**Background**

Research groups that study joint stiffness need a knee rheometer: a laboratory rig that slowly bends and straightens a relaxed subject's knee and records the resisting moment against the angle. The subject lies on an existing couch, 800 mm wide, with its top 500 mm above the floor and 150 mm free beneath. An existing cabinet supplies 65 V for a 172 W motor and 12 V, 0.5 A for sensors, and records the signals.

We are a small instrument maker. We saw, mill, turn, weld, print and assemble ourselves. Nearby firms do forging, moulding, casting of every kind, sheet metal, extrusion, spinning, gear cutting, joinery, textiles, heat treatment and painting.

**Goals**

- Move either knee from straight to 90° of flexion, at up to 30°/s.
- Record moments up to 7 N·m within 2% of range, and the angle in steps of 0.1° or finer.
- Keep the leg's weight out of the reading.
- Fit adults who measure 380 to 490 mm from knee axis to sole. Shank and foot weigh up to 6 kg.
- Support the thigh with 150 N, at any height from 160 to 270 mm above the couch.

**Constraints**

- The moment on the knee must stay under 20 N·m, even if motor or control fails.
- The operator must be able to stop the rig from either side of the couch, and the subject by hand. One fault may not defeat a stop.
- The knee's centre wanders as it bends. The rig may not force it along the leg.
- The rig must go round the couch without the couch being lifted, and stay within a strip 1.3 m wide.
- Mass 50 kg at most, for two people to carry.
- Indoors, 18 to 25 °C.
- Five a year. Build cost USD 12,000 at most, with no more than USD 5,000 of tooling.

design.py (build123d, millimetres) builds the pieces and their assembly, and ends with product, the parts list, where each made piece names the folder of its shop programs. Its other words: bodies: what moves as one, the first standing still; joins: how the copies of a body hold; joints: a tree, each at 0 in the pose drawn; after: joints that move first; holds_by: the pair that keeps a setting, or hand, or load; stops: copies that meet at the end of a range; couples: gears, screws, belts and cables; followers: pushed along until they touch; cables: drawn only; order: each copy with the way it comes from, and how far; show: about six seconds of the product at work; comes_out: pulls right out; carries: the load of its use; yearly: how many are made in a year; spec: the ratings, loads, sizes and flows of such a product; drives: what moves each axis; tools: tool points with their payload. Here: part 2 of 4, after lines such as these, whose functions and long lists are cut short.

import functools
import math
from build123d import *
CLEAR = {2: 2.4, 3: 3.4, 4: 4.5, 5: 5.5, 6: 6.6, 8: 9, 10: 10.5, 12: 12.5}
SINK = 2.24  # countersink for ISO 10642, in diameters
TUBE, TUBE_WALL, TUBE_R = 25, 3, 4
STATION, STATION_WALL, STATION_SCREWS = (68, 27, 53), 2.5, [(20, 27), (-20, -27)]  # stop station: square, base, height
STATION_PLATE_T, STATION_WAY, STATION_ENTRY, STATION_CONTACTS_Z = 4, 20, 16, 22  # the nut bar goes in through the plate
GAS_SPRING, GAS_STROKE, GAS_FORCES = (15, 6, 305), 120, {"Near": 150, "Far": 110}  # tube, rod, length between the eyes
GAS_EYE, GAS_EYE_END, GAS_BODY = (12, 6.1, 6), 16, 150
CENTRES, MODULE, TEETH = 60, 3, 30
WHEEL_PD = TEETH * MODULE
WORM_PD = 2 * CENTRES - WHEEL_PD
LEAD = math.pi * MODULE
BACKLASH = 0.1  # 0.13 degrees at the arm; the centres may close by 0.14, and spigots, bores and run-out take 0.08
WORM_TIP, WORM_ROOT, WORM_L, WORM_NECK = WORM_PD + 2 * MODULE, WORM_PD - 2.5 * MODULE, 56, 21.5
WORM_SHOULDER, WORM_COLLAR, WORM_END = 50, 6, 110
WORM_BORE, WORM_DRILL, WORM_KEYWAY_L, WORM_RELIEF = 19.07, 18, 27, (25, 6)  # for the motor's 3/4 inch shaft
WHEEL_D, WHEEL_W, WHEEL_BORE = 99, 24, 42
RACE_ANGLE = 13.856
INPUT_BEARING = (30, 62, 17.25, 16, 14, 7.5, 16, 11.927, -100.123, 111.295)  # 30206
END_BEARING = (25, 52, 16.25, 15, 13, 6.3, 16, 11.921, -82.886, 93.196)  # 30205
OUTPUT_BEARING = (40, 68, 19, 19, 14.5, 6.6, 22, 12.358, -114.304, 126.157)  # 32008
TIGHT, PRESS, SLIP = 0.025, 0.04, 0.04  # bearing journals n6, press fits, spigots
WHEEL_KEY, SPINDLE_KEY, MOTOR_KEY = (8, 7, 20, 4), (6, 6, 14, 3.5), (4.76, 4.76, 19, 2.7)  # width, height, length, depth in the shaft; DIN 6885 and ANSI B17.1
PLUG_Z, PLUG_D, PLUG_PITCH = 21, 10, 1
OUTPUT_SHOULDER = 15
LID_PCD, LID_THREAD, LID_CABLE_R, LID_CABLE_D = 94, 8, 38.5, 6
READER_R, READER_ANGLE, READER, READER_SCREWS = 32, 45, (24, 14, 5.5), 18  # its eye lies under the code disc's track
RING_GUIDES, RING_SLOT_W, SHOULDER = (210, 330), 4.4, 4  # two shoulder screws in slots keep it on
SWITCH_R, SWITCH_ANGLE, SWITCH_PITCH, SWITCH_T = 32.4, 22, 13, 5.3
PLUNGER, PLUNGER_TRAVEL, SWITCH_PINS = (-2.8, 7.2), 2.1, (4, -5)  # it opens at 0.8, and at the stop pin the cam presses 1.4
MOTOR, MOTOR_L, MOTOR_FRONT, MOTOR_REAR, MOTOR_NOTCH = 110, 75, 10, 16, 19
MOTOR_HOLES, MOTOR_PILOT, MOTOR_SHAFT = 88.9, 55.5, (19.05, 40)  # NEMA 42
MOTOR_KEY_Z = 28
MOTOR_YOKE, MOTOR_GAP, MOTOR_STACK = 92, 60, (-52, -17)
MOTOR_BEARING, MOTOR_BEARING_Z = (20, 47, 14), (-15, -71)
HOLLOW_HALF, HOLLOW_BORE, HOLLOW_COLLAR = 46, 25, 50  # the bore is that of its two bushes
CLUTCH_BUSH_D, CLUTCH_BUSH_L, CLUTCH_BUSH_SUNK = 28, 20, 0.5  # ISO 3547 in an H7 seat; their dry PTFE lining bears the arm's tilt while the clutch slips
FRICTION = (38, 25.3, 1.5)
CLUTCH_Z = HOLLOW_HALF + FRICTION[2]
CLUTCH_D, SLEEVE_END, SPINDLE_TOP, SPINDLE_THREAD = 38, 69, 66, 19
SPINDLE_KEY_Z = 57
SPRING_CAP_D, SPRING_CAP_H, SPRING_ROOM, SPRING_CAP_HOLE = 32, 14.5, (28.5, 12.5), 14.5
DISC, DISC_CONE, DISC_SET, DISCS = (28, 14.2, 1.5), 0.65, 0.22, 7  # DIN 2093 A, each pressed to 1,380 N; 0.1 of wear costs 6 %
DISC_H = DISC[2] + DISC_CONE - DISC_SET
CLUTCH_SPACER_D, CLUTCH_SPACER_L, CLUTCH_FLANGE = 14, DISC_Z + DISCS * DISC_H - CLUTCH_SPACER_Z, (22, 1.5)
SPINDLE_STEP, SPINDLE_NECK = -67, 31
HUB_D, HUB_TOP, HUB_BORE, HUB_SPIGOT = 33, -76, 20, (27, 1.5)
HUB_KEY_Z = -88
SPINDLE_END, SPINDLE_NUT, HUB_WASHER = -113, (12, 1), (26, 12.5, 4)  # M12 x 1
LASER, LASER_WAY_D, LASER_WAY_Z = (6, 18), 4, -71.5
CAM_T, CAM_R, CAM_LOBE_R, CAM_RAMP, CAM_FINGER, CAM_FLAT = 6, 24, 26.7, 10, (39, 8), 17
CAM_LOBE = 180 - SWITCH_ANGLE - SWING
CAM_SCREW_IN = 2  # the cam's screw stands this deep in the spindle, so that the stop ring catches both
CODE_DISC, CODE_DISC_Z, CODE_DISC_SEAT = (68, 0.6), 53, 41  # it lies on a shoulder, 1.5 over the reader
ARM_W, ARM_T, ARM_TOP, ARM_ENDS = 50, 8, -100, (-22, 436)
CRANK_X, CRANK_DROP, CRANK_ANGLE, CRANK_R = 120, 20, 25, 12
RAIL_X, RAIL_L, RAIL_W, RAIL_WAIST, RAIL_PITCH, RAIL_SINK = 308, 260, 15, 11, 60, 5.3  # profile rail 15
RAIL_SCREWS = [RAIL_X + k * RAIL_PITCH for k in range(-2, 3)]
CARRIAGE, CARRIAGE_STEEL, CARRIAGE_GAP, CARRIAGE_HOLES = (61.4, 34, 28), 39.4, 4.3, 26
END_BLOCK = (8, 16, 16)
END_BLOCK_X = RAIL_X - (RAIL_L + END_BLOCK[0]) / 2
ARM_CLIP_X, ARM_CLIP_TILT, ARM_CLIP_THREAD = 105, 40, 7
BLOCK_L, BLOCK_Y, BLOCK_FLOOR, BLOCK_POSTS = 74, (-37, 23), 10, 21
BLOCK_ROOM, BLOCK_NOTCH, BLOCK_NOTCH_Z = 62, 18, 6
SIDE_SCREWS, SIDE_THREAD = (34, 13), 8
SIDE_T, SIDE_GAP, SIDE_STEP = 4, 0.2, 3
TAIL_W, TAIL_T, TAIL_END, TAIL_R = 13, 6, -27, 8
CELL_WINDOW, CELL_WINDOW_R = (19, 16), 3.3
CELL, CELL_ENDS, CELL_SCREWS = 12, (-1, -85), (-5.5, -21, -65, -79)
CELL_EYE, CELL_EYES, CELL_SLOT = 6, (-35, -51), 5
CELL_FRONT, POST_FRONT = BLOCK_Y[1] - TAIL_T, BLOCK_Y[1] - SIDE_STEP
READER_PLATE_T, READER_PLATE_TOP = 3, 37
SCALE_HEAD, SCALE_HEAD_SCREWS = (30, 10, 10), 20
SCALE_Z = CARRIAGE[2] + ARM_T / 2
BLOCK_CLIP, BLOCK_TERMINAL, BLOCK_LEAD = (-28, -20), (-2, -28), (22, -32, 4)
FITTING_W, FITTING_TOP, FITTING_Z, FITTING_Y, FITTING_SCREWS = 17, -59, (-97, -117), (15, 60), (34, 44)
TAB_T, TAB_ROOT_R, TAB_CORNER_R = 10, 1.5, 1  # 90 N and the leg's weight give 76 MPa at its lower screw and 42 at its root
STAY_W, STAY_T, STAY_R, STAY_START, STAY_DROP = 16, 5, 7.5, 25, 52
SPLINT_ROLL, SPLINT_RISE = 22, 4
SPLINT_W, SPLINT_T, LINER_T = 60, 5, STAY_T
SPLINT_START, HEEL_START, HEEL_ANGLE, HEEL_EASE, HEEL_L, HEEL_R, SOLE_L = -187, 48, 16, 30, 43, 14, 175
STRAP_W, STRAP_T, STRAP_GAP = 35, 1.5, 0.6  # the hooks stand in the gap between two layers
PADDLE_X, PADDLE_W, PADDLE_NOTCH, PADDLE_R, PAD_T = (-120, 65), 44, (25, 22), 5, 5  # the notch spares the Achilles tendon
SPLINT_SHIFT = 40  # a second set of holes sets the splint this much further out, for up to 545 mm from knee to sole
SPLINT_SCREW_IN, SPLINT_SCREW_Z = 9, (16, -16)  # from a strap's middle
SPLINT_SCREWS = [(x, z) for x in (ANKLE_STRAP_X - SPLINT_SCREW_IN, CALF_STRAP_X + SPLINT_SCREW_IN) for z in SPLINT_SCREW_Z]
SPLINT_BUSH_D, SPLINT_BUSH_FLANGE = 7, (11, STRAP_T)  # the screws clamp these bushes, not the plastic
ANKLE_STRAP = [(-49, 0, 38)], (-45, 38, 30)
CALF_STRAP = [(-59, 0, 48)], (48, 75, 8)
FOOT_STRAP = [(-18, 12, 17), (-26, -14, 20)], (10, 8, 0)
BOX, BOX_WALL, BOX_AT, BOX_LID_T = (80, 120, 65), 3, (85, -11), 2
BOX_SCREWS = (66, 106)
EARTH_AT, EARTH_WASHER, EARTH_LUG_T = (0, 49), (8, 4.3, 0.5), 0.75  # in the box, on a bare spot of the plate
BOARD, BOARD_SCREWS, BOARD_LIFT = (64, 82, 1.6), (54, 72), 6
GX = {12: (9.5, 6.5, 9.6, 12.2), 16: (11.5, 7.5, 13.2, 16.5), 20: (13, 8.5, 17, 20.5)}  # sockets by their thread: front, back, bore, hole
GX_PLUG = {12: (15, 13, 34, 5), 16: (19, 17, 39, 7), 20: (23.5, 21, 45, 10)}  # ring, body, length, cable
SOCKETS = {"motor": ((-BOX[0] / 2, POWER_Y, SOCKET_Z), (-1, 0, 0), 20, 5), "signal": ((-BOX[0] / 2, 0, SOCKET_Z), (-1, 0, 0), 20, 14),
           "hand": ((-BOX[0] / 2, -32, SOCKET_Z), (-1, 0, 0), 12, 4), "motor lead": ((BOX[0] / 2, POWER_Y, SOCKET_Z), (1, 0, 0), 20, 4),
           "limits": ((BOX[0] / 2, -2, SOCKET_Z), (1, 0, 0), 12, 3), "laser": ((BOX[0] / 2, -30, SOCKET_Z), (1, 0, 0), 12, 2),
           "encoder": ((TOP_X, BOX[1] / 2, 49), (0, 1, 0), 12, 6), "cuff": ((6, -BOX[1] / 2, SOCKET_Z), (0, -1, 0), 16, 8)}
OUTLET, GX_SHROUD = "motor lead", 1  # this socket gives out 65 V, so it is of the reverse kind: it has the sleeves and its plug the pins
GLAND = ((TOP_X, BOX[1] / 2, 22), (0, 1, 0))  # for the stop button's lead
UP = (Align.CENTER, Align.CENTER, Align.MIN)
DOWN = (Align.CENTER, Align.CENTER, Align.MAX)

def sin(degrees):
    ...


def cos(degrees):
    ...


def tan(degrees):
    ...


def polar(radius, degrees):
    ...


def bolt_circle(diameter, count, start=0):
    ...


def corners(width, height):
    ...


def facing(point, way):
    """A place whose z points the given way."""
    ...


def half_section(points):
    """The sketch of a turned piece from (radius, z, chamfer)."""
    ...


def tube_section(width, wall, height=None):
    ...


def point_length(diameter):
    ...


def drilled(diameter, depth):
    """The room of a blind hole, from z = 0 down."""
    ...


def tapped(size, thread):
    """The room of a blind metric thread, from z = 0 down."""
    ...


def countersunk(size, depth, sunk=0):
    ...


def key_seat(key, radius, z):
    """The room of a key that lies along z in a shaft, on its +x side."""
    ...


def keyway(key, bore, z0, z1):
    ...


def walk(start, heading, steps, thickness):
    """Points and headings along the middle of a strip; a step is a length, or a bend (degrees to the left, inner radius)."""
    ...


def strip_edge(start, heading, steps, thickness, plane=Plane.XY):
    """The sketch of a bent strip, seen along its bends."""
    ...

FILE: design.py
WORM_FAR_END = WORM_SHOULDER + END_BEARING[3]
WORM_CHEEK = WORM_SHOULDER - WORM_COLLAR
WORM_GROOVE_ROOT = LEAD / 2 - 2.5 * MODULE * tan(20)
WORM_OUTSIDE = [((INPUT_BEARING[0] + TIGHT) / 2, -WORM_END, 1), ((INPUT_BEARING[0] + TIGHT) / 2, -WORM_SHOULDER), (WORM_TIP / 2, -WORM_SHOULDER), (WORM_TIP / 2, -WORM_CHEEK),
                (WORM_NECK / 2, -WORM_CHEEK), (WORM_NECK / 2, -WORM_L / 2), (WORM_TIP / 2, -WORM_L / 2), (WORM_TIP / 2, WORM_L / 2), (WORM_NECK / 2, WORM_L / 2), (WORM_NECK / 2, WORM_CHEEK),
                (END_BEARING[0] / 2 + 3, WORM_CHEEK), (END_BEARING[0] / 2 + 3, WORM_SHOULDER), ((END_BEARING[0] + TIGHT) / 2, WORM_SHOULDER), ((END_BEARING[0] + TIGHT) / 2, WORM_FAR_END, 1)]
WORM_BORE_END = WORM_KEYWAY_L + WORM_RELIEF[1] - WORM_END
WORM_INSIDE = [(0, WORM_FAR_END), (0, WORM_BORE_END + 2 + point_length(WORM_DRILL)), (WORM_DRILL / 2, WORM_BORE_END + 2), (WORM_DRILL / 2, WORM_BORE_END), (WORM_RELIEF[0] / 2, WORM_BORE_END), (WORM_RELIEF[0] / 2, WORM_KEYWAY_L - WORM_END),
               (WORM_BORE / 2, WORM_KEYWAY_L - WORM_END), (WORM_BORE / 2, -WORM_END, 0.5)]


def worm_groove():
    """One right-handed turn of the groove, starting on the +x side at z = 0."""
    over = WORM_TIP / 2 + 0.5
    flare = (over - WORM_ROOT / 2) * tan(20)
    with BuildPart() as groove:
        with BuildLine() as path:
            Helix(LEAD, LEAD, WORM_PD / 2)
        with BuildSketch(Plane.XZ):
            half = WORM_GROOVE_ROOT / 2
            Polygon((WORM_ROOT / 2, -half), (over, -half - flare), (over, half + flare), (WORM_ROOT / 2, half), align=None)
        sweep(path=path.line, is_frenet=True)
    return groove.part


def make_worm():
    with BuildPart() as worm:
        revolve(half_section(WORM_OUTSIDE + WORM_INSIDE), Axis.Z)
        groove = worm_groove()  # cut last in tempered steel and polished, so that no quench bends it
        for turn in range(-4, 4):
            with Locations(Pos(0, 0, turn * LEAD) * Rot(0, 0, 90)):
                add(groove, mode=Mode.SUBTRACT)
        add(keyway(MOTOR_KEY, WORM_BORE, -WORM_END, WORM_KEYWAY_L - WORM_END), mode=Mode.SUBTRACT)
    return worm.part


JOURNAL_R = (OUTPUT_BEARING[0] + TIGHT) / 2
HOLLOW_OUTSIDE = [(JOURNAL_R, -HOLLOW_HALF, 0.8), (JOURNAL_R, -OUTPUT_SHOULDER), (HOLLOW_COLLAR / 2, -OUTPUT_SHOULDER), (HOLLOW_COLLAR / 2, -WHEEL_W / 2),
                  ((WHEEL_BORE + PRESS) / 2, -WHEEL_W / 2), ((WHEEL_BORE + PRESS) / 2, WHEEL_W / 2 - 0.5, 0.4), (JOURNAL_R, WHEEL_W / 2 - 0.5), (JOURNAL_R, HOLLOW_HALF, 0.8)]
HOLLOW_INSIDE = [(CLUTCH_BUSH_D / 2, HOLLOW_HALF, 0.5), (CLUTCH_BUSH_D / 2, -HOLLOW_HALF, 0.5)]


def make_hollow_shaft():
    with BuildPart() as shaft:
        revolve(half_section(HOLLOW_OUTSIDE + HOLLOW_INSIDE), Axis.Z)
        add(key_seat(WHEEL_KEY, WHEEL_BORE / 2, 0), mode=Mode.SUBTRACT)
    return shaft.part


SPACER = (HOLLOW_COLLAR, OUTPUT_BEARING[0] + 0.1, OUTPUT_SHOULDER - WHEEL_W / 2)


def ring(outside, inside, height):
    with BuildPart() as piece:
        Cylinder(outside / 2, height, align=UP)
        Hole(inside / 2)
    return piece.part


def make_wheel_spacer():
    return ring(*SPACER)


# ================================================================ spindle and slip clutch
HUB_FOOT = ARM_TOP - HUB_SPIGOT[1]
SPINDLE_R, HUB_SEAT_R = (HOLLOW_BORE - SLIP) / 2, (HUB_BORE - 0.02) / 2
THREAD_RELIEF = (10.4, 2)
THREAD_END = HUB_FOOT + 0.5 - THREAD_RELIEF[1]
SPINDLE_OUTSIDE = [(SPINDLE_NUT[0] / 2, SPINDLE_END, 0.7), (SPINDLE_NUT[0] / 2, THREAD_END), (THREAD_RELIEF[0] / 2, THREAD_END),
                   (THREAD_RELIEF[0] / 2, HUB_FOOT + 0.5), (HUB_SEAT_R, HUB_FOOT + 0.5, 0.5), (HUB_SEAT_R, HUB_TOP), (SPINDLE_NECK / 2, HUB_TOP), (SPINDLE_NECK / 2, SPINDLE_STEP),
                   (CLUTCH_D / 2, SPINDLE_STEP, 0.5), (CLUTCH_D / 2, -CLUTCH_Z), (SPINDLE_R, -CLUTCH_Z), (SPINDLE_R, SPINDLE_TOP, 0.8)]
LASER_WAY_DEEP = LASER_WAY_Z + 3 - SPINDLE_END


def make_spindle():
    with BuildPart() as spindle:
        revolve(half_section([(0, SPINDLE_END), *SPINDLE_OUTSIDE, (0, SPINDLE_TOP)]), Axis.Z)
        add(key_seat(SPINDLE_KEY, HOLLOW_BORE / 2, SPINDLE_KEY_Z), mode=Mode.SUBTRACT)
        add(key_seat(SPINDLE_KEY, HUB_BORE / 2, HUB_KEY_Z), mode=Mode.SUBTRACT)
        with Locations((CAM_FLAT, 0, -CLUTCH_Z)):
            Box(CLUTCH_D, CLUTCH_D, CAM_T, align=(Align.MIN, Align.CENTER, Align.MAX), mode=Mode.SUBTRACT)
        with Locations(facing((CAM_SCREW_IN - CLUTCH_D / 2, 0, -CLUTCH_Z - CAM_T / 2), (-1, 0, 0))):
            Cylinder(CLEAR[3] / 2, CLUTCH_D, align=UP, mode=Mode.SUBTRACT)
        with Locations((0, 0, SPINDLE_TOP)):
            add(tapped(10, SPINDLE_THREAD), mode=Mode.SUBTRACT)
        with Locations(facing((0, 0, SPINDLE_END), (0, 0, -1))):
            add(drilled(LASER[0] + 0.1, LASER[1]), mode=Mode.SUBTRACT)
            add(drilled(LASER_WAY_D + 1, LASER_WAY_DEEP), mode=Mode.SUBTRACT)
        with Locations(facing((0, 0, LASER_WAY_Z), (0, -1, 0))):
            Cylinder(LASER_WAY_D / 2, CLUTCH_D, align=UP, mode=Mode.SUBTRACT)
    return spindle.part


def make_friction_washer():
    return ring(*FRICTION)


PRESSURE_H = SLEEVE_END - CLUTCH_Z
PRESSURE_OUTSIDE = [(CODE_DISC_SEAT / 2, 0), (CODE_DISC_SEAT / 2, CODE_DISC_Z - CLUTCH_Z), (CLUTCH_D / 2, CODE_DISC_Z - CLUTCH_Z), (CLUTCH_D / 2, PRESSURE_H, 0.5)]
PRESSURE_INSIDE = [(HOLLOW_BORE / 2, PRESSURE_H, 0.3), (HOLLOW_BORE / 2, 0, 0.3)]


def make_pressure_sleeve():
    with BuildPart() as sleeve:
        revolve(half_section(PRESSURE_OUTSIDE + PRESSURE_INSIDE), Axis.Z)
        add(keyway(SPINDLE_KEY, HOLLOW_BORE, 0, PRESSURE_H), mode=Mode.SUBTRACT)
    return sleeve.part


SPRING_CAP_OUTSIDE = [(SPRING_CAP_D / 2, 0), (SPRING_CAP_D / 2, SPRING_CAP_H, 0.7)]
SPRING_CAP_INSIDE = [(SPRING_ROOM[0] / 2, SPRING_CAP_H, 0.3), (SPRING_ROOM[0] / 2, SPRING_CAP_H - SPRING_ROOM[1]), (SPRING_CAP_HOLE / 2, SPRING_CAP_H - SPRING_ROOM[1]), (SPRING_CAP_HOLE / 2, 0)]


def make_spring_cup():
    with BuildPart() as cup:
        revolve(half_section(SPRING_CAP_OUTSIDE + SPRING_CAP_INSIDE), Axis.Z)
    return cup.part


CLUTCH_SPACER_H = CLUTCH_SPACER_L + CLUTCH_FLANGE[1]
CLUTCH_SPACER_OUTLINE = [(CLEAR[10] / 2, 0), (CLUTCH_SPACER_D / 2, 0, 0.3), (CLUTCH_SPACER_D / 2, CLUTCH_SPACER_L), (CLUTCH_FLANGE[0] / 2, CLUTCH_SPACER_L),
                         (CLUTCH_FLANGE[0] / 2, CLUTCH_SPACER_H), (CLEAR[10] / 2, CLUTCH_SPACER_H)]


def make_clutch_spacer():
    with BuildPart() as spacer:
        revolve(half_section(CLUTCH_SPACER_OUTLINE), Axis.Z)
    return spacer.part


def limit_cam_blank():
    """At either end of the swing the lobe opens a switch; 3 degrees further the finger meets a stop pin, which takes the clutch's torque off the knee."""
    with BuildSketch() as blank:
        with BuildLine():
            ThreePointArc(polar(CAM_LOBE_R, -CAM_LOBE), (CAM_LOBE_R, 0), polar(CAM_LOBE_R, CAM_LOBE))
            ThreePointArc(polar(CAM_R, CAM_LOBE + CAM_RAMP), (-CAM_R, 0), polar(CAM_R, -CAM_LOBE - CAM_RAMP))
            for side in (1, -1):
                Line(polar(CAM_LOBE_R, side * CAM_LOBE), polar(CAM_R, side * (CAM_LOBE + CAM_RAMP)))
        make_face()
        Rectangle(*CAM_FINGER, align=(Align.MIN, Align.CENTER))
        fillet(blank.vertices(), 2.5)
        with BuildSketch(mode=Mode.SUBTRACT):
            Circle(CLUTCH_D / 2 + 0.1)
            with Locations((CAM_FLAT + 0.1, 0)):
                Rectangle(CLUTCH_D, CLUTCH_D, align=(Align.MIN, Align.CENTER), mode=Mode.SUBTRACT)
    return blank.sketch


def make_limit_cam():
    with BuildPart() as cam:
        extrude(limit_cam_blank(), amount=CAM_T, dir=(0, 0, 1))
        with Locations(facing((0, 0, CAM_T / 2), (-1, 0, 0))):
            Cylinder(1.5, CLUTCH_D, align=UP, mode=Mode.SUBTRACT)  # M3
    return cam.part


# ================================================================ arm
HUB_H = HUB_TOP - ARM_TOP
HUB_OUTSIDE = [(HUB_SPIGOT[0] / 2 - 0.1, -HUB_SPIGOT[1], 0.3), (HUB_SPIGOT[0] / 2 - 0.1, 0), (HUB_D / 2, 0), (HUB_D / 2, HUB_H, 0.5)]
HUB_INSIDE = [(HUB_BORE / 2, HUB_H, 0.6), (HUB_BORE / 2, -HUB_SPIGOT[1])]


def make_arm_hub():
    with BuildPart() as hub:
        revolve(half_section(HUB_OUTSIDE + HUB_INSIDE), Axis.Z)
        add(keyway(SPINDLE_KEY, HUB_BORE, -HUB_SPIGOT[1], HUB_H), mode=Mode.SUBTRACT)
    return hub.part


def make_hub_washer():
    return ring(*HUB_WASHER)


CRANK_EASE = (CRANK_R + ARM_T / 2) * tan(CRANK_ANGLE / 2)
ARM_STEPS = [CRANK_X - ARM_ENDS[0] - CRANK_EASE, (-CRANK_ANGLE, CRANK_R), CRANK_DROP / sin(CRANK_ANGLE) - 2 * CRANK_EASE, (CRANK_ANGLE, CRANK_R),
             ARM_ENDS[1] - CRANK_X - CRANK_DROP / tan(CRANK_ANGLE) - CRANK_EASE]


def make_arm():
    with BuildPart() as arm:
        extrude(strip_edge((ARM_ENDS[0], -ARM_T / 2), 0, ARM_STEPS, ARM_T, Plane.XZ), amount=ARM_W / 2, both=True)
        Hole(HUB_SPIGOT[0] / 2)
        with Locations(*[(x, 0) for x in RAIL_SCREWS]):
            Hole(2)  # M4
        with Locations((END_BLOCK_X, 0)):
            Hole(1.5)  # M3
        with Locations(facing((ARM_CLIP_X, -ARM_W / 2, -ARM_T / 2), (0, -1, 0))):
            add(tapped(4, ARM_CLIP_THREAD), mode=Mode.SUBTRACT)
    return arm.part


def make_rail_end_block():
    with BuildPart() as block:
        Box(*END_BLOCK, align=UP)
        Hole(CLEAR[3] / 2)
    return block.part


def block_front():
    """The T that the carriage block shows from the side."""
    with BuildSketch(Plane.XZ) as front:
        with Locations((0, -BLOCK_FLOOR)):
            Rectangle(BLOCK_L, BLOCK_FLOOR + BLOCK_POSTS, align=(Align.CENTER, Align.MIN))
        Rectangle(TAIL_W, -TAIL_END, align=(Align.CENTER, Align.MAX))
        fillet(front.vertices().filter_by(lambda v: abs(v.Y + BLOCK_FLOOR) < 0.01 and abs(v.X) < TAIL_W), TAIL_R)
    return front.sketch


def cell_window():
    with BuildSketch() as window:
        with Locations((0, CELL_FRONT - CELL_WINDOW[1] / 2)):
            RectangleRounded(*CELL_WINDOW, CELL_WINDOW_R)
    return window.sketch


def make_carriage_block():
    with BuildPart() as block:
        extrude(block_front().moved(Pos(0, BLOCK_Y[0], 0)), amount=BLOCK_Y[1] - BLOCK_Y[0], dir=(0, 1, 0))
        with Locations((0, CELL_FRONT, -BLOCK_FLOOR)):
            Box(BLOCK_L, BLOCK_L, BLOCK_L, align=(Align.CENTER, Align.MAX, Align.MAX), mode=Mode.SUBTRACT)
        Box(BLOCK_ROOM, 2 * BLOCK_L, BLOCK_POSTS, align=UP, mode=Mode.SUBTRACT)
        with Locations((0, 0, BLOCK_NOTCH_Z)):
            Box(BLOCK_L, BLOCK_NOTCH, BLOCK_POSTS, align=UP, mode=Mode.SUBTRACT)
        with Locations((0, POST_FRONT, 0)):
            Box(BLOCK_L, SIDE_T, BLOCK_POSTS, align=(Align.CENTER, Align.MIN, Align.MIN), mode=Mode.SUBTRACT)
        with BuildSketch():
            add(cell_window())
            with Locations(*corners(CARRIAGE_HOLES, CARRIAGE_HOLES)):
                Circle(CLEAR[4] / 2)
            with Locations(BLOCK_CLIP):
                Circle(2)  # M4
            with Locations(BLOCK_LEAD[:2]):
                Circle(BLOCK_LEAD[2] / 2)
        extrude(amount=-BLOCK_FLOOR, mode=Mode.SUBTRACT)
        with Locations(*[facing((0, BLOCK_Y[1], z), (0, 1, 0)) for z in CELL_SCREWS[:2]]):
            Hole(CLEAR[4] / 2, TAIL_T + 1)
        for y, way in ((POST_FRONT, 1), (BLOCK_Y[0], -1)):
            with Locations(*[facing((side * SIDE_SCREWS[0], y, SIDE_SCREWS[1]), (0, way, 0)) for side in (1, -1)]):
                add(tapped(3, SIDE_THREAD), mode=Mode.SUBTRACT)
    return block.part


def make_side_plate():
    with BuildPart() as side:
        with BuildSketch():
            Rectangle(BLOCK_L + 2, BLOCK_POSTS - SIDE_GAP, align=(Align.CENTER, Align.MIN))
            with Locations(*[(a * SIDE_SCREWS[0], SIDE_SCREWS[1] - SIDE_GAP) for a in (1, -1)]):
                Circle(CLEAR[3] / 2, mode=Mode.SUBTRACT)
        extrude(amount=SIDE_T)
    return side.part


def make_reader_plate():
    with BuildPart() as side:
        with BuildSketch() as sketch:
            Rectangle(BLOCK_L + 2, READER_PLATE_TOP, align=(Align.CENTER, Align.MIN))
            fillet(sketch.vertices(), 1.5)
            with Locations(*[(a * x, y) for a in (1, -1) for x, y in (SIDE_SCREWS, (SCALE_HEAD_SCREWS / 2, SCALE_Z))]):
                Circle(CLEAR[3] / 2, mode=Mode.SUBTRACT)
        extrude(amount=READER_PLATE_T)
    return side.part


def cell_eyes():
    with BuildSketch(Plane.YZ) as eyes:
        with Locations(*[(0, z) for z in CELL_EYES]):
            Circle(CELL_EYE / 2)
        with Locations((0, sum(CELL_EYES) / 2)):
            Rectangle(CELL_SLOT, CELL_EYES[0] - CELL_EYES[1])
    return eyes.sketch


def make_sensing_link():
    """A double flexure: the gauges on its eyes read the force along y and not the leg's weight, the one between them its twist."""
    with BuildPart() as link:
        with Locations((0, 0, CELL_ENDS[0])):
            Box(CELL, CELL, CELL_ENDS[0] - CELL_ENDS[1], align=DOWN)
        extrude(cell_eyes(), amount=CELL, both=True, mode=Mode.SUBTRACT)
        with Locations(*[facing((0, 0, z), (0, 1, 0)) for z in CELL_SCREWS]):
            Hole(2)  # M4
    return link.part


def fitting_tab():
    with BuildSketch() as tab:
        with Locations((0, CELL_FRONT + TAB_T / 2)):
            RectangleRounded(TAIL_W, TAB_T, TAB_CORNER_R)
    return tab.sketch


def make_splint_fitting():
    with BuildPart() as fitting:
        with Locations((0, FITTING_Y[0], FITTING_Z[1])):
            Box(FITTING_W, FITTING_Y[1] - FITTING_Y[0], FITTING_Z[0] - FITTING_Z[1], align=(Align.CENTER, Align.MIN, Align.MIN))
        extrude(fitting_tab().moved(Pos(0, 0, FITTING_Z[0])), amount=FITTING_TOP - FITTING_Z[0])
        fillet(fitting.faces().filter_by(Plane.XY).sort_by(Axis.Z)[1].inner_wires()[0].edges(), TAB_ROOT_R)
        with Locations(*[facing((0, CELL_FRONT + TAB_T, z), (0, 1, 0)) for z in CELL_SCREWS[2:]]):
            Hole(CLEAR[4] / 2, TAB_T + 1)
        with Locations(*[(0, y, FITTING_Z[0]) for y in FITTING_SCREWS]):
            add(countersunk(4, FITTING_Z[0] - FITTING_Z[1]), mode=Mode.SUBTRACT)
    return fitting.part


# ================================================================ splint
STAY_STEPS = [FITTING_Y[1] - STAY_T - STAY_R - STAY_START, (-90 - SPLINT_ROLL, STAY_R), STAY_DROP]
STAY_KNEE = walk((STAY_START, -STAY_T / 2), 0, STAY_STEPS, STAY_T)[2][0]
STAY_FACE = Pos(0, *STAY_KNEE) * Rot(-SPLINT_ROLL, 0, 0) * Pos(0, STAY_T / 2, -STAY_DROP) * Rot(0, -SPLINT_RISE, 0)  # where the splint lies on the stay
STAY_SCREWS = [(x + shift, z) for x, z in SPLINT_SCREWS for shift in (0, SPLINT_SHIFT)]


def stay_paddle():
    with BuildSketch() as paddle:
        with Locations((PADDLE_X[0], 0)):
            Rectangle(PADDLE_X[1] - PADDLE_X[0], PADDLE_W, align=(Align.MIN, Align.CENTER))
        with Locations((PADDLE_X[1], 0)):
            Rectangle(*PADDLE_NOTCH, align=(Align.MAX, Align.CENTER), mode=Mode.SUBTRACT)
        fillet(paddle.vertices(), PADDLE_R)
    return paddle.sketch


def make_splint_stay():
    with BuildPart() as stay:
        extrude(strip_edge((STAY_START, -STAY_T / 2), 0, STAY_STEPS, STAY_T, Plane.YZ), amount=STAY_W / 2, both=True)
        extrude(stay_paddle().moved(STAY_FACE * Plane.XZ.location), amount=STAY_T)
        with Locations(*[(0, y, 0) for y in FITTING_SCREWS], *[STAY_FACE * facing((x, 0, z), (0, 1, 0)) for x, z in STAY_SCREWS]):
            Hole(2, STAY_T + 1)  # M4
    return stay.part

def splint_steps(inset=0):
    """Calf, heel and sole; inset is the thickness of a layer that lies inside the shell."""
    return [HEEL_START - SPLINT_START, (HEEL_ANGLE, HEEL_EASE + (SPLINT_T if inset else 0)), HEEL_L, (-90 - HEEL_ANGLE, HEEL_R - inset), SOLE_L]


SOLE_X = walk((SPLINT_START, SPLINT_T / 2), 0, splint_steps(), SPLINT_T)[-1][0][0] + SPLINT_T / 2


def make_splint():
    with BuildPart() as splint:
        extrude(strip_edge((SPLINT_START, SPLINT_T / 2), 0, splint_steps(), SPLINT_T), amount=SPLINT_W / 2, both=True)
        with Locations(*[facing((x, SPLINT_T, z), (0, 1, 0)) for x, z in SPLINT_SCREWS]):
            Hole(SPLINT_BUSH_D / 2, SPLINT_T + 1)
    return splint.part


SPLINT_BUSH_R = SPLINT_BUSH_D / 2 - 0.05
SPLINT_BUSH_OUTSIDE = [(SPLINT_BUSH_R, -SPLINT_T), (SPLINT_BUSH_R, 0), (SPLINT_BUSH_FLANGE[0] / 2, 0), (SPLINT_BUSH_FLANGE[0] / 2, SPLINT_BUSH_FLANGE[1], 0.3)]


def make_splint_bush():
    with BuildPart() as bush:
        revolve(half_section([(0, -SPLINT_T), *SPLINT_BUSH_OUTSIDE, (0, SPLINT_BUSH_FLANGE[1])]), Axis.Z)
        with Locations((0, 0, SPLINT_BUSH_FLANGE[1])):
            add(countersunk(4, SPLINT_T + SPLINT_BUSH_FLANGE[1]), mode=Mode.SUBTRACT)
    return bush.part


# The paddle's pocket runs on 8 mm past the heel's first bend; the stay's stem leaves it by a notch in the upper rim.
PADDLE_ROOM_START, PADDLE_ROOM_W, PADDLE_ROOM_PAST = PADDLE_X[0] - SPLINT_SHIFT - 1, PADDLE_W + 2, 8
STEM_NOTCH = (-SPLINT_SHIFT - STAY_W / 2 - 1, STAY_W / 2 + 4)


def stem_notch():
    with BuildSketch() as notch:
        with Locations((STEM_NOTCH[0], 0)):
            Rectangle(STEM_NOTCH[1] - STEM_NOTCH[0], SPLINT_W, align=(Align.MIN, Align.MIN))
    return notch.sketch


def make_splint_liner():
    steps = splint_steps(LINER_T)
    pocket = [HEEL_START - PADDLE_ROOM_START, (HEEL_ANGLE, steps[1][1] - 1), PADDLE_ROOM_PAST]
    with BuildPart() as liner:
        extrude(strip_edge((SPLINT_START, -LINER_T / 2), 0, steps, LINER_T), amount=SPLINT_W / 2, both=True)
        extrude(strip_edge((PADDLE_ROOM_START, -LINER_T / 2), 0, pocket, LINER_T + 2), amount=PADDLE_ROOM_W / 2, both=True, mode=Mode.SUBTRACT)
        extrude(stem_notch().moved(Plane.XZ.location), amount=LINER_T, mode=Mode.SUBTRACT)
    return liner.part


def make_splint_pad():
    with BuildPart() as pad:
        with BuildSketch() as sketch:
            with Locations((SPLINT_START, 0)):
                Rectangle(PADDLE_X[1] + 3 - SPLINT_START, SPLINT_W, align=(Align.MIN, Align.CENTER))
            fillet(sketch.vertices().group_by(Axis.X)[-1], PADDLE_R)
        extrude(amount=PAD_T)
    return pad.part


STRAP_START = (STRAP_T / 2, 5 - SPLINT_W / 2)
STRAP_HOLES, STRAP_HOLE_D = [(y, SPLINT_SCREW_IN) for y in SPLINT_SCREW_Z], SPLINT_BUSH_FLANGE[0] + 0.5  # the bushes lie flush in the first layer


def strap_steps(limb, tail):
    """Up the splint's back, round the limb, up the back again on its own hooks, and off into a free end."""
    circles = [(-SPLINT_T, SPLINT_W / 2, SPLINT_T), *limb, (-SPLINT_T, -SPLINT_W / 2, SPLINT_T + STRAP_T + STRAP_GAP)]
    steps, heading = [SPLINT_W / 2 - STRAP_START[1]], 90
    for (x0, y0, r0), (x1, y1, r1) in zip(circles, circles[1:]):
        apart = math.hypot(x1 - x0, y1 - y0)
        turn = (math.degrees(math.atan2(y1 - y0, x1 - x0) + math.asin((r0 - r1) / apart)) - heading) % 360
        steps += [(turn, r0), math.sqrt(apart ** 2 - (r0 - r1) ** 2)]
        heading += turn
    return steps + [(450 - heading, circles[-1][2]), SPLINT_W, (tail[0], 15), tail[1]]


def strap(limb, tail, holes=()):
    steps = strap_steps(limb, tail)
    with BuildPart() as piece:
        extrude(strip_edge(STRAP_START, 90, steps, STRAP_T), amount=STRAP_W / 2, both=True)
        for y, z in holes:
            with Locations(facing((STRAP_T, y, z), (1, 0, 0))):
                Cylinder(STRAP_HOLE_D / 2, STRAP_T, align=DOWN, mode=Mode.SUBTRACT)
        if tail[2]:
            end, heading = walk(STRAP_START, 90, steps, STRAP_T)[-1]
            with BuildSketch(Plane(Pos(*end) * Rot(0, 0, heading) * Plane.XZ.location)):
                Polygon((0, STRAP_W / 2), (0, -STRAP_W / 2), (-tail[2], -STRAP_W / 2), align=None)
            extrude(amount=STRAP_T / 2 + 0.1, both=True, mode=Mode.SUBTRACT)
    return piece.part


def make_ankle_strap():
    return strap(*ANKLE_STRAP, STRAP_HOLES)


def make_calf_strap():
    return strap(*CALF_STRAP, STRAP_HOLES)


def make_foot_strap():
    return strap(*FOOT_STRAP)


# ================================================================ terminal box
WALL_HOLES = [(*GLAND, CLEAR[12]), *[(at, out, GX[size][3]) for at, out, size, _ in SOCKETS.values()]]


def make_box_wall():
    with BuildPart() as wall:
        extrude(tube_section(BOX[0], BOX_WALL, BOX[1]), amount=BOX[2])
        for at, out, diameter in WALL_HOLES:
            with Locations(facing(at, out)):
                Cylinder(diameter / 2, 2 * BOX_WALL, align=DOWN, mode=Mode.SUBTRACT)
    return wall.part


def make_box_lid():
    with BuildPart() as lid:
        with BuildSketch():
            RectangleRounded(*BOX[:2], TUBE_R)
            with Locations(*corners(*BOX_SCREWS)):
                Circle(CLEAR[4] / 2, mode=Mode.SUBTRACT)
        extrude(amount=BOX_LID_T)
    return lid.part


def make_sensor_board():
    with BuildPart() as board:
        Box(*BOARD, align=UP)
        with Locations(*corners(*BOARD_SCREWS)):
            Hole(1.6)
    return board.part


# ================================================================ bought parts
def shank(size, length, top=0):
    return [(0, -length), (size / 2, -length, 0.1 * size), (size / 2, top)]


def socket_screw(profile, key, top, deep):
    with BuildPart() as screw:
        revolve(half_section(profile), Axis.Z)
        with BuildSketch(Plane.XY.offset(top)):
            RegularPolygon(key / 2, 6, major_radius=False)
        extrude(amount=-deep, mode=Mode.SUBTRACT)
    return screw.part


def make_cap_screw(size, length):  # ISO 4762
    head, key = {2: (3.8, 1.5), 3: (5.5, 2.5), 4: (7, 3), 5: (8.5, 4), 6: (10, 5), 8: (13, 6)}[size]
    return socket_screw([*shank(size, length), (head / 2, 0), (head / 2, size, 0.1 * size), (0, size)], key, size, 0.55 * size)


def make_button_screw(size, length):  # ISO 7380
    head, key = {3: (5.7, 2), 4: (7.6, 2.5), 5: (9.5, 3), 6: (10.5, 4), 8: (14, 5)}[size]
    high = 0.55 * size
    dome = [(head / 2, 0), (head / 2, 0.15 * high), (0.45 * head, 0.4 * high), (0.35 * head, 0.75 * high), (0.6 * key, high), (0, high)]
    return socket_screw([*shank(size, length), *dome], key, high, 0.6 * high)


def make_countersunk_screw(size, length):  # ISO 10642
    rim = SINK * size / 2
    return socket_screw([*shank(size, length, size / 2 - rim), (rim, 0), (0, 0)], {3: 2, 4: 2.5, 5: 3, 6: 4}[size], 0, 0.44 * size)


def make_set_screw(size, length):  # ISO 4026
    return socket_screw([*shank(size, length), (0, 0)], size / 2, 0, size / 2)


def make_shoulder_screw():
    """Its shoulder stands on z = 0."""
    return socket_screw([*shank(3, 7, -1.5), (1.1, -1.5), (1.1, 0), (2, 0), (2, SHOULDER), (3.5, SHOULDER), (3.5, SHOULDER + 3, 0.3), (0, SHOULDER + 3)], 2, SHOULDER + 3, 1.5)


def make_thumb_screw():
    with BuildPart() as screw:
        revolve(half_section([*shank(4, 10), (4, 0), (4, 6), (8, 6, 0.4), (8, 9.5, 0.4), (0, 9.5)]), Axis.Z)
        with Locations((0, 0, 6)), PolarLocations(8, 24):
            Box(0.6, 0.6, 3.5, rotation=(0, 0, 45), align=UP, mode=Mode.SUBTRACT)
    return screw.part


def hexagon(flats, height):
    with BuildPart() as head:
        with BuildSketch():
            RegularPolygon(flats / 2, 6, major_radius=False)
        extrude(amount=height)
        ease = min(0.06 * flats, height / 3)
        revolve(half_section([(0, 0), (flats / 2, 0), (0.6 * flats, ease), (0.6 * flats, height - ease), (flats / 2, height), (0, height)]), Axis.Z, mode=Mode.INTERSECT)
    return head.part


def make_hex_bolt(size, length):  # ISO 4017
    with BuildPart() as bolt:
        add(hexagon(*{8: (13, 5.3), 10: (16, 6.4)}[size]))
        revolve(half_section([*shank(size, length), (0, 0)]), Axis.Z)
    return bolt.part


def make_nut(size, flats, height):
    with BuildPart() as nut:
        add(hexagon(flats, height))
        Hole(size / 2)
    return nut.part


def make_dowel(diameter, length):  # ISO 2338
    with BuildPart() as pin:
        Cylinder(diameter / 2, length, align=UP)
        chamfer(pin.edges().filter_by(GeomType.CIRCLE), 0.5)
    return pin.part


def make_key(width, height, length, _):
    with BuildPart() as key:
        with BuildSketch():
            SlotOverall(length, width)
        extrude(amount=height)
        chamfer(key.faces().sort_by(Axis.Z)[0].edges() + key.faces().sort_by(Axis.Z)[-1].edges(), 0.3)
    return key.part


def make_bearing_cup(bore, outside, total, cone, cup, roller, count, lean, apex, reach):
    with BuildPart() as race:
        Cylinder(outside / 2, cup, align=UP)
        fillet(race.edges().filter_by(GeomType.CIRCLE).sort_by(Axis.Z)[0], 1)
        Cone(0.04 - apex * tan(RACE_ANGLE), 0.04 + (cup - apex) * tan(RACE_ANGLE), cup, align=UP, mode=Mode.SUBTRACT)
    return race.part


def make_bearing_cone(bore, outside, total, cone, cup, roller, count, lean, apex, reach):
    taper, long = RACE_ANGLE - lean, 0.68 * cone
    low, high = total - 0.87 * cone, total - 0.19 * cone
    r_low, r_high = [(z - apex) * tan(lean - taper) + 0.05 for z in (low, high)]
    cage, flare = (bore + outside) / 4 + 0.2 * roller, 0.41 * cone * tan(lean)
    with BuildPart() as race:
        with Locations((0, 0, (low + high) / 2)):
            Cone(cage - flare, cage + flare, 0.82 * cone)
            Cone(cage - flare - 0.12 * roller, cage + flare - 0.12 * roller, 0.82 * cone, mode=Mode.SUBTRACT)
        with Locations(*[Rot(0, 0, 360 * k / count) * Pos(0, 0, apex) * Rot(0, lean, 0) * Pos(0, 0, reach) for k in range(count)]):
            Cone((reach - long / 2) * tan(taper), (reach + long / 2) * tan(taper), long)
        revolve(half_section([(bore / 2, total - cone), (r_low + 0.12 * roller, total - cone), (r_low + 0.12 * roller, low), (r_low, low), (r_high, high),
                              (r_high + 0.35 * roller, high), (r_high + 0.35 * roller, total), (bore / 2, total, 0.7)]), Axis.Z)
    return race.part


def wheel_gap(z):
    """The room between two teeth at that height: all that the worm's thread sweeps as it rolls through."""
    pitch, root = WHEEL_PD / 2, CENTRES - math.sqrt((WORM_PD / 2 + 1.25 * MODULE) ** 2 - z ** 2)

    def flank(radius, side):
        reach, swept = math.acos(root / radius), []
        for roll in (reach * k / 30 for k in range(-30, 31)):
            out = CENTRES - radius * math.cos(roll)
            half = LEAD / 4 + BACKLASH / 2 + (WORM_PD / 2 - math.hypot(out, z)) * tan(20)
            swept.append(side * (roll - (radius * math.sin(roll) - LEAD * math.atan2(z, out) / math.tau) / pitch) + half / pitch)
        return polar(radius, side * math.degrees(max(swept)))

    flanks = [[flank(root + (WHEEL_D / 2 + 0.5 - root) * k / 6, side) for k in range(7)] for side in (1, -1)]
    with BuildSketch(Plane.XY.offset(z)) as gap:
        with BuildLine():
            for points in flanks:
                Spline(*points)
            for end in (0, -1):
                Line(flanks[0][end], flanks[1][end])
        make_face()
    return gap.sketch


def make_worm_wheel():
    """Throated, so that its teeth wrap the worm and bear along lines."""
    with BuildPart() as gap:
        loft([wheel_gap((WHEEL_W / 2 + 0.5) * k / 3) for k in range(-3, 4)])
    with BuildPart() as wheel:
        revolve(half_section([(WHEEL_D / 2, -WHEEL_W / 2), (WHEEL_D / 2, WHEEL_W / 2), (WHEEL_BORE / 2, WHEEL_W / 2, 0.5), (WHEEL_BORE / 2, -WHEEL_W / 2, 0.5)]), Axis.Z)
        Torus(CENTRES, WORM_PD / 2 - MODULE, mode=Mode.SUBTRACT)
        with PolarLocations(0, TEETH, 180 / TEETH):
            add(gap.part, mode=Mode.SUBTRACT)
        add(keyway(WHEEL_KEY, WHEEL_BORE, -WHEEL_W / 2, WHEEL_W / 2), mode=Mode.SUBTRACT)
    return wheel.part


def make_shaft_seal(shaft, outside, width):
    r, room = shaft / 2, (outside - shaft) / 2
    case = [(0.93, 0), (1, 0.1), (1, 0.9), (0.93, 1), (0.76, 1), (0.72, 0.95), (0.72, 0.28)]
    lips = [(0.3, 0.28), (0.25, 0.42), (0.38, 0.58), (0.4, 0.88), (0.3, 0.95), (0.23, 0.95), (0, 0.72), (0.205, 0.28), (0.2, 0.18), (0, 0.1), (0, 0.04), (0.22, 0)]
    with BuildPart() as seal:
        revolve(half_section([(r + a * room, b * width) for a, b in case] + [(r + a * width, b * width) for a, b in lips]), Axis.Z)
    return seal.part


def make_disc_spring():
    """As it sits, pressed by DISC_SET from its free height."""
    with BuildPart() as disc:
        revolve(half_section([(DISC[0] / 2, 0), (DISC[0] / 2, DISC[2]), (DISC[1] / 2, DISC_H), (DISC[1] / 2, DISC_H - DISC[2])]), Axis.Z)
    return disc.part


def make_clutch_bush():
    """A wrapped bush; its joint lies across the arm, away from the load."""
    with BuildPart() as bush:
        revolve(half_section([(HOLLOW_BORE / 2, 0, 0.3), (CLUTCH_BUSH_D / 2, 0, 0.4), (CLUTCH_BUSH_D / 2, CLUTCH_BUSH_L, 0.4), (HOLLOW_BORE / 2, CLUTCH_BUSH_L, 0.3)]), Axis.Z)
        with Locations((0, -CLUTCH_BUSH_D / 2, 0)):
            Box(0.3, CLUTCH_BUSH_D, CLUTCH_BUSH_L, align=UP, mode=Mode.SUBTRACT)
    return bush.part


def make_oil_plug():  # DIN 908
    return socket_screw([*shank(PLUG_D, 8), (7, 0), (7, 3, 0.5), (0, 3)], 5, 3, 5)


def motor_section():
    with BuildSketch() as section:
        Rectangle(MOTOR, MOTOR)
        with Locations(*corners(MOTOR, MOTOR)):
            RectangleRounded(2 * MOTOR_NOTCH, 2 * MOTOR_NOTCH, 8, mode=Mode.SUBTRACT)
        fillet(section.vertices().filter_by(lambda v: max(abs(v.X), abs(v.Y)) > MOTOR / 2 - 0.01), 3)
    return section.sketch


def make_motor_front():
    with BuildPart() as cap:
        with BuildSketch():
            RectangleRounded(MOTOR, MOTOR, 10)
            with Locations(*corners(MOTOR_HOLES, MOTOR_HOLES)):
                Circle(CLEAR[8] / 2, mode=Mode.SUBTRACT)
        extrude(amount=-MOTOR_FRONT)
        Cylinder(MOTOR_PILOT / 2, 2, align=UP)
        Cylinder(MOTOR_BEARING[1] / 2 + 3, -MOTOR_BEARING_Z[0], align=DOWN)
        with Locations((0, 0, MOTOR_BEARING_Z[0])):
            Cylinder(MOTOR_BEARING[1] / 2, MOTOR_BEARING[2], align=UP, mode=Mode.SUBTRACT)
        Hole(MOTOR_BEARING[0] / 2 + 1)
    return cap.part


def make_motor_stator():
    with BuildPart() as stator:
        extrude(motor_section().moved(Pos(0, 0, -MOTOR_FRONT)), amount=MOTOR_L - MOTOR_FRONT - MOTOR_REAR, dir=(0, 0, -1))
        Hole(MOTOR_YOKE / 2)
        with BuildSketch(Plane.XY.offset(MOTOR_STACK[0])):
            Circle(MOTOR_GAP / 2 + 3)
            with PolarLocations(MOTOR_GAP / 2, 8, 22.5):
                Rectangle(10, 4, mode=Mode.SUBTRACT)
            with PolarLocations(MOTOR_GAP / 2, 8):
                Rectangle((MOTOR_YOKE - MOTOR_GAP) / 2 + 1, 11, align=(Align.MIN, Align.CENTER))
            Circle(MOTOR_GAP / 2, mode=Mode.SUBTRACT)
        extrude(amount=MOTOR_STACK[1] - MOTOR_STACK[0])
    return stator.part


def make_motor_coil():
    long = MOTOR_STACK[1] - MOTOR_STACK[0]
    with BuildPart() as coil:
        with BuildSketch(Plane.YZ.offset(MOTOR_GAP / 2 + 3.2)):
            with Locations((0, sum(MOTOR_STACK) / 2)):
                RectangleRounded(23, long + 12, 7)
                Rectangle(11, long, mode=Mode.SUBTRACT)
        extrude(amount=10.5)
    return coil.part


def make_motor_rear():
    with BuildPart() as cap:
        extrude(motor_section().moved(Pos(0, 0, -MOTOR_L)), amount=MOTOR_REAR, dir=(0, 0, 1))
        fillet(cap.edges().group_by(Axis.Z)[0], 2)
        with Locations((0, 0, MOTOR_BEARING_Z[1])):
            Cylinder(MOTOR_YOKE / 2, MOTOR_REAR, align=UP, mode=Mode.SUBTRACT)
            Cylinder(MOTOR_BEARING[1] / 2 + 3, MOTOR_BEARING[2], align=UP)
            Cylinder(MOTOR_BEARING[1] / 2, MOTOR_BEARING[2], align=UP, mode=Mode.SUBTRACT)
        with Locations(facing((-MOTOR / 2, 0, MOTOR_REAR / 2 - MOTOR_L + 2), (-1, 0, 0))):
            Hole(3.5, 12)  # the leads' way
    return cap.part


def make_motor_rotor():
    """Two cores of 50 teeth, half a pitch apart, with the magnet between them."""
    core = (MOTOR_STACK[1] - MOTOR_STACK[0] - 3) / 2
    with BuildPart() as rotor:
        for z, turn in ((MOTOR_STACK[0], 0), (MOTOR_STACK[1] - core, 3.6)):
            with BuildSketch(Plane.XY.offset(z)):
                Polygon(*[polar(MOTOR_GAP / 2 - deep, turn + 7.2 * k + a) for k in range(50) for deep, a in ((0.3, 0), (0.3, 2.8), (1.8, 3.4), (1.8, 6.6))], align=None)
            extrude(amount=core)
        revolve(half_section([(0, MOTOR_BEARING_Z[1] + 1), (MOTOR_BEARING[0] / 2, MOTOR_BEARING_Z[1] + 1), (MOTOR_BEARING[0] / 2, MOTOR_STACK[0] + 1), (26, MOTOR_STACK[0] + 1),
                              (26, MOTOR_STACK[1] - 1), (MOTOR_BEARING[0] / 2, MOTOR_STACK[1] - 1), (MOTOR_BEARING[0] / 2, 0), (MOTOR_SHAFT[0] / 2, 0),
                              (MOTOR_SHAFT[0] / 2, MOTOR_SHAFT[1], 1), (0, MOTOR_SHAFT[1])]), Axis.Z)
        add(key_seat(MOTOR_KEY, MOTOR_SHAFT[0] / 2, MOTOR_KEY_Z), mode=Mode.SUBTRACT)
    return rotor.part


def make_motor_bearing():
    bore, outside, width = MOTOR_BEARING
    with BuildPart() as bearing:
        add(ring(outside, bore + 0.06, width))
        for z in (0, width - 0.5):
            with Locations((0, 0, z)):
                add(ring(outside - 7, bore + 7, 0.5), mode=Mode.SUBTRACT)
    return bearing.part


def rail_section(play):
    w, waist, h = RAIL_W / 2 + play, RAIL_WAIST / 2 + play, RAIL_W
    with BuildSketch(Plane.YZ) as section:
        half = [(w, -play), (w, 0.45 * h), (waist, 0.58 * h), (waist, 0.68 * h), (w, 0.8 * h), (w, 0.95 * h + play), (w - 0.05 * h, h + play)]
        Polygon(*half, *[(-y, z) for y, z in reversed(half)], align=None)
    return section.sketch


def make_rail():
    with BuildPart() as rail:
        extrude(rail_section(0), amount=RAIL_L / 2, both=True)
        with Locations(*[(x - RAIL_X, 0, RAIL_W) for x in RAIL_SCREWS]):
            CounterBoreHole(CLEAR[4] / 2, 3.75, RAIL_SINK)
    return rail.part


def make_ball_carriage():
    with BuildPart() as carriage:
        with Locations((0, 0, CARRIAGE_GAP)):
            Box(CARRIAGE_STEEL, CARRIAGE[1], CARRIAGE[2] - CARRIAGE_GAP, align=UP)
            Box(CARRIAGE[0], CARRIAGE[1] - 1, CARRIAGE[2] - CARRIAGE_GAP - 1, align=UP)
        extrude(rail_section(0.05), amount=CARRIAGE[0], both=True, mode=Mode.SUBTRACT)
        with Locations(*[(x, y, CARRIAGE[2]) for x, y in corners(CARRIAGE_HOLES, CARRIAGE_HOLES)]):
            Hole(2, 5)
    return carriage.part


def make_code_disc():
    with BuildPart() as disc:
        add(ring(CODE_DISC[0], CLUTCH_D + 0.05, CODE_DISC[1]))
        add(ring(CLUTCH_D + 8, CLUTCH_D + 0.05, 6))
    return disc.part


def make_encoder_reader():
    with BuildPart() as reader:
        with Locations((0, 1.5)):
            Box(*READER[:2], 1.6, align=UP)
        Box(10, 6, READER[2], align=UP)
        with Locations((0, LID_CABLE_R - READER_R)):
            Box(10, 4, READER[2], align=UP)  # its socket, beyond the disc's rim
        with Locations((READER_SCREWS / 2, 0), (-READER_SCREWS / 2, 0)):
            Hole(1.1)
    return reader.part


def make_limit_switch():
    with BuildPart() as case:
        with Locations((0, 0.75, 0)):
            Box(18.5, 7, SWITCH_T, align=UP)
        chamfer(case.edges().filter_by(Axis.Z), 0.8)
        with Locations(*[(side * SWITCH_PINS[0], SWITCH_PINS[1] + 1, SWITCH_T / 2) for side in (1, -1)]):
            Box(0.5, 3.5, 1.2)
        with Locations(facing((PLUNGER[0], 4.25, SWITCH_T / 2), (0, 1, 0))):
            Hole(1.05, 3.5)
        with Locations((SWITCH_PITCH / 2, 0), (-SWITCH_PITCH / 2, 0)):
            Hole(1.6)
    return case.part


def make_switch_plunger():
    with BuildPart() as plunger:
        with Locations(facing((*PLUNGER, SWITCH_T / 2), (0, 1, 0))):
            Cylinder(1, 4.2, align=DOWN)
        fillet(plunger.edges().group_by(Axis.Y)[-1], 0.9)
    return plunger.part


def make_laser():
    with BuildPart() as laser:
        Cylinder(LASER[0] / 2, LASER[1], align=UP)
        Cylinder(1.5, 2, align=UP, mode=Mode.SUBTRACT)
    return laser.part


def make_slab(*size):
    with BuildPart() as slab:
        Box(*size, align=UP)
    return slab.part


def make_scale_head():
    with BuildPart() as head:
        Box(*SCALE_HEAD, align=UP)
        with Locations((SCALE_HEAD_SCREWS / 2, 0), (-SCALE_HEAD_SCREWS / 2, 0)):
            Cylinder(1.5, 6, align=UP, mode=Mode.SUBTRACT)
    return head.part


CLIP_BAND, CLIP_LEGS, CLIP_REACH, CLIP_CABLE = 1.2, 2.6, 10, 3.2


def make_cable_clip():
    """The cable runs along y above the origin; the screw stands on the +x side."""
    loop, bend, upper = CLIP_CABLE - CLIP_BAND / 2, 1 + CLIP_BAND / 2, CLIP_LEGS - CLIP_BAND / 2
    fall = math.degrees(math.asin((CLIP_CABLE - upper - bend) / (loop + bend)))
    steps = [CLIP_REACH + 5, (-270 - fall, 2), (90 + fall, 1), CLIP_REACH + 5 - (loop + bend) * cos(fall)]
    with BuildPart() as clip:
        extrude(strip_edge((CLIP_REACH + 5, CLIP_BAND / 2), 180, steps, CLIP_BAND, Plane.XZ), amount=5, both=True)
        with Locations((CLIP_REACH, 0)):
            Hole(2.2)
        fillet(clip.edges().filter_by(Axis.Z).group_by(Axis.X)[-1], 4)
    return clip.part


def make_cable_bush(hole, bore, length):
    with BuildPart() as bush:
        revolve(half_section([(bore / 2, 1.2, 0.4), (hole / 2 + 1, 1.2, 0.4), (hole / 2 + 1, 0), (hole / 2, 0), (hole / 2, -length, 0.3), (bore / 2, -length)]), Axis.Z)
    return bush.part


def make_gland():
    with BuildPart() as gland:
        add(hexagon(15, 3.5))
        revolve(half_section([(0, -8), (6, -8), (6, 5.5), (8.4, 5.5), (8.4, 16), (8, 17), (6, 22), (0, 22)]), Axis.Z)
        Hole(3.25)
    return gland.part


GX_CUPS = 4


def gx_pins(size, count):
    """Their radius and places."""
    return (1 if size == 20 and count < 6 else 0.6), bolt_circle(0.5 * size + 1, count)


def make_socket(size, count, reverse=False):
    """A GX panel socket; the panel's back lies on z = 0. The reverse kind has sleeves sunk in an insulator."""
    (front, back, bore, _), (pin, places) = GX[size], gx_pins(size, count)
    with BuildPart() as socket:
        revolve(half_section([(0, -back), (size / 2, -back), (size / 2, -2), (0.61 * size, -2), (0.61 * size, 0), (size / 2, 0), (size / 2, front, 0.4),
                              (bore / 2, front), (bore / 2, 1), (0, 1)]), Axis.Z)
        with Locations(*[(x, y, -back - GX_CUPS) for x, y in places]):
            Cylinder(pin, back + front + GX_CUPS - 2, align=UP)
        if reverse:
            Cylinder(bore / 2 - GX_SHROUD - 0.3, front - 0.5, align=UP)
            with Locations(*[(x, y, 3) for x, y in places]):
                Cylinder(pin + 0.05, front, align=UP, mode=Mode.SUBTRACT)
        with Locations((0, bore / 2, 1)):
            Box(2.2, 1.2, front, align=UP, mode=Mode.SUBTRACT)  # the plug's key
    return socket.part


GX_RING_Z = BOX_WALL + 2.2


def make_plug(size, count, reverse=False):
    """A GX cable plug where it sits in its socket; body and ring are one piece"""
    (front, _, bore, _), (collar, body, length, lead), (pin, places) = GX[size], GX_PLUG[size], gx_pins(size, count)
    sleeve, end = bore / 2 - 0.15, length + 1
    with BuildPart() as plug:
        revolve(half_section([(0, 1), (sleeve, 1), (sleeve, front), (size / 2, front), (size / 2, GX_RING_Z), (collar / 2, GX_RING_Z, 0.4), (collar / 2, front + 3.6, 0.4),
                              (body / 2, front + 3.6), (body / 2, end - 11), (lead / 2 + 2, end - 8), (lead / 2 + 2, end), (lead / 2, end), (lead / 2, end - 10), (0, end - 10)]), Axis.Z)
        with Locations((0, sleeve - 0.2, 1)):
            Box(1.8, 0.9, front - 1, align=UP)
        if reverse:
            Cylinder(sleeve - GX_SHROUD, front, align=UP, mode=Mode.SUBTRACT)
            with Locations(*[(x, y, front) for x, y in places]):
                Cylinder(pin, front - 4, align=DOWN)
        else:
            with Locations(*[(x, y, 1) for x, y in places]):
                Cylinder(pin + 0.05, front - 2, align=UP, mode=Mode.SUBTRACT)
    return plug.part


def station_shell(z0, z1, floor):
    """A half of the stop station's box, shut at that z."""
    with BuildPart() as shell:
        with BuildSketch(Plane.XY.offset(z0)):
            RectangleRounded(STATION[0], STATION[0], 5)
        extrude(amount=z1 - z0)
        offset(amount=-STATION_WALL, openings=shell.faces().sort_by(Axis.Z)[-1 if floor == z0 else 0])
    return shell.part


def make_station_base():
    with BuildPart() as base:
        add(station_shell(0, STATION[1], 0))
        with Locations(*corners(*[2 * v for v in STATION_SCREWS[0]])):
            Hole(CLEAR[4] / 2)
        Hole(STATION_ENTRY / 2)
    return base.part


def make_station_lid():
    with BuildPart() as lid:
        add(station_shell(*STATION[1:], STATION[2]))
        fillet(lid.edges().group_by(Axis.Z)[-1], 2)
        Hole(11.1)
    return lid.part


def make_stop_body():
    top, under = STATION[2], STATION[2] - STATION_WALL
    with BuildPart() as body:
        revolve(half_section([(0, top - 9), (14.5, top - 9), (14.5, under), (11, under), (11, top), (14.75, top), (14.75, top + 11, 1), (9.15, top + 11), (9.15, top - 1), (0, top - 1)]), Axis.Z)
    return body.part


def make_stop_contacts():
    with BuildPart() as contacts:
        with Locations(*[(x, 0, STATION_CONTACTS_Z) for x in (-5, 5)]):
            Box(10, 36, STATION[2] - 9 - STATION_CONTACTS_Z, align=UP)
    return contacts.part


def make_stop_head():
    with BuildPart() as head:
        with Locations((0, 0, STATION[2] + 20)):
            Cylinder(20, 19, align=UP)
        fillet(head.edges().group_by(Axis.Z)[-1], 9.5)
        fillet(head.edges().group_by(Axis.Z)[0], 1.5)
        with Locations((0, 0, STATION[2] + 10)):
            Cylinder(9, 10, align=UP)
    return head.part


def gas_spring_eye(way):
    """Its pin lies along x; its neck points up or down."""
    outside, hole, thickness = GAS_EYE
    with BuildPart() as eye:
        with BuildSketch(Plane.YZ):
            Circle(outside / 2)
            with Locations((0, way * GAS_EYE_END / 2)):
                Rectangle(0.7 * outside, GAS_EYE_END)
            Circle(hole / 2, mode=Mode.SUBTRACT)
        extrude(amount=thickness / 2, both=True)
    return eye.part


def make_gas_spring_tube():
    tube, bore, top, mouth = GAS_SPRING[0] / 2, GAS_SPRING[1] / 2 + 0.1, -GAS_EYE_END, -GAS_EYE_END - GAS_BODY
    with BuildPart() as piece:
        revolve(half_section([(0, top), (tube, top, 2), (tube, mouth, 1), (bore, mouth), (bore, top - 6), (0, top - 6)]), Axis.Z)
        add(gas_spring_eye(-1))
    return piece.part


def make_gas_spring_rod():
    with BuildPart() as rod:
        with Locations((0, 0, GAS_EYE_END)):
            Cylinder(0.45 * GAS_EYE[0], 3, align=DOWN)
            Cylinder(GAS_SPRING[1] / 2, GAS_SPRING[2] - GAS_STROKE - 2 * GAS_EYE_END - 8, align=UP)
        add(gas_spring_eye(1))
    return rod.part


KNOB_STUD = 20


def make_star_knob():
    with BuildPart() as knob:
        with BuildSketch(Plane.XY.offset(13)) as star:
            Circle(20)
            with PolarLocations(22.4, 7):
                Circle(6, mode=Mode.SUBTRACT)
            fillet(star.vertices(), 2.4)
        extrude(amount=13)
        with Locations((0, 0, -10)):
            Sphere(36, mode=Mode.INTERSECT)
        Cylinder(7, 13, align=UP)
        revolve(half_section([*shank(8, KNOB_STUD), (0, 0)]), Axis.Z)
    return knob.part


def make_spring_pin(diameter, length):  # ISO 8752
    with BuildPart() as pin:
        Cylinder(diameter / 2, length, align=DOWN)
        chamfer(pin.edges().filter_by(GeomType.CIRCLE), 0.5)
        Hole(diameter / 2 - 1.2)
        Box(0.7, diameter, length, align=(Align.CENTER, Align.MAX, Align.MAX), mode=Mode.SUBTRACT)
    return pin.part


def make_lock_pin():
    with BuildPart() as pin:  # one piece, with its two balls drawn in
        with BuildSketch(Plane.XY.offset(2.5)):
            SlotOverall(40, 15)
        extrude(amount=15)
        fillet(pin.edges().filter_by(Axis.Z, reverse=True), 1.5)
        revolve(half_section([(0, -48), (4, -48, 1.2), (4, 0), (6, 0), (6, 2.5), (4, 2.5), (4, 21.5, 0.5), (0, 21.5)]), Axis.Z)
    return pin.part


LUG_BARREL, LUG_SLEEVE_X = 3.3, 7


def make_earth_lug():
    with BuildPart() as lug:
        with BuildSketch():
            Circle(4)
            Rectangle(LUG_SLEEVE_X - 0.2, 0.85 * LUG_BARREL, align=(Align.MIN, Align.CENTER))
            Circle(2.15, mode=Mode.SUBTRACT)
        extrude(amount=EARTH_LUG_T)
        with BuildSketch(Plane.YZ.offset(LUG_SLEEVE_X - 0.8)):
            with Locations((0, LUG_BARREL / 2)):
                Circle(LUG_BARREL / 2)
                Circle(LUG_BARREL / 2 - EARTH_LUG_T, mode=Mode.SUBTRACT)
        extrude(amount=4.8)
    return lug.part
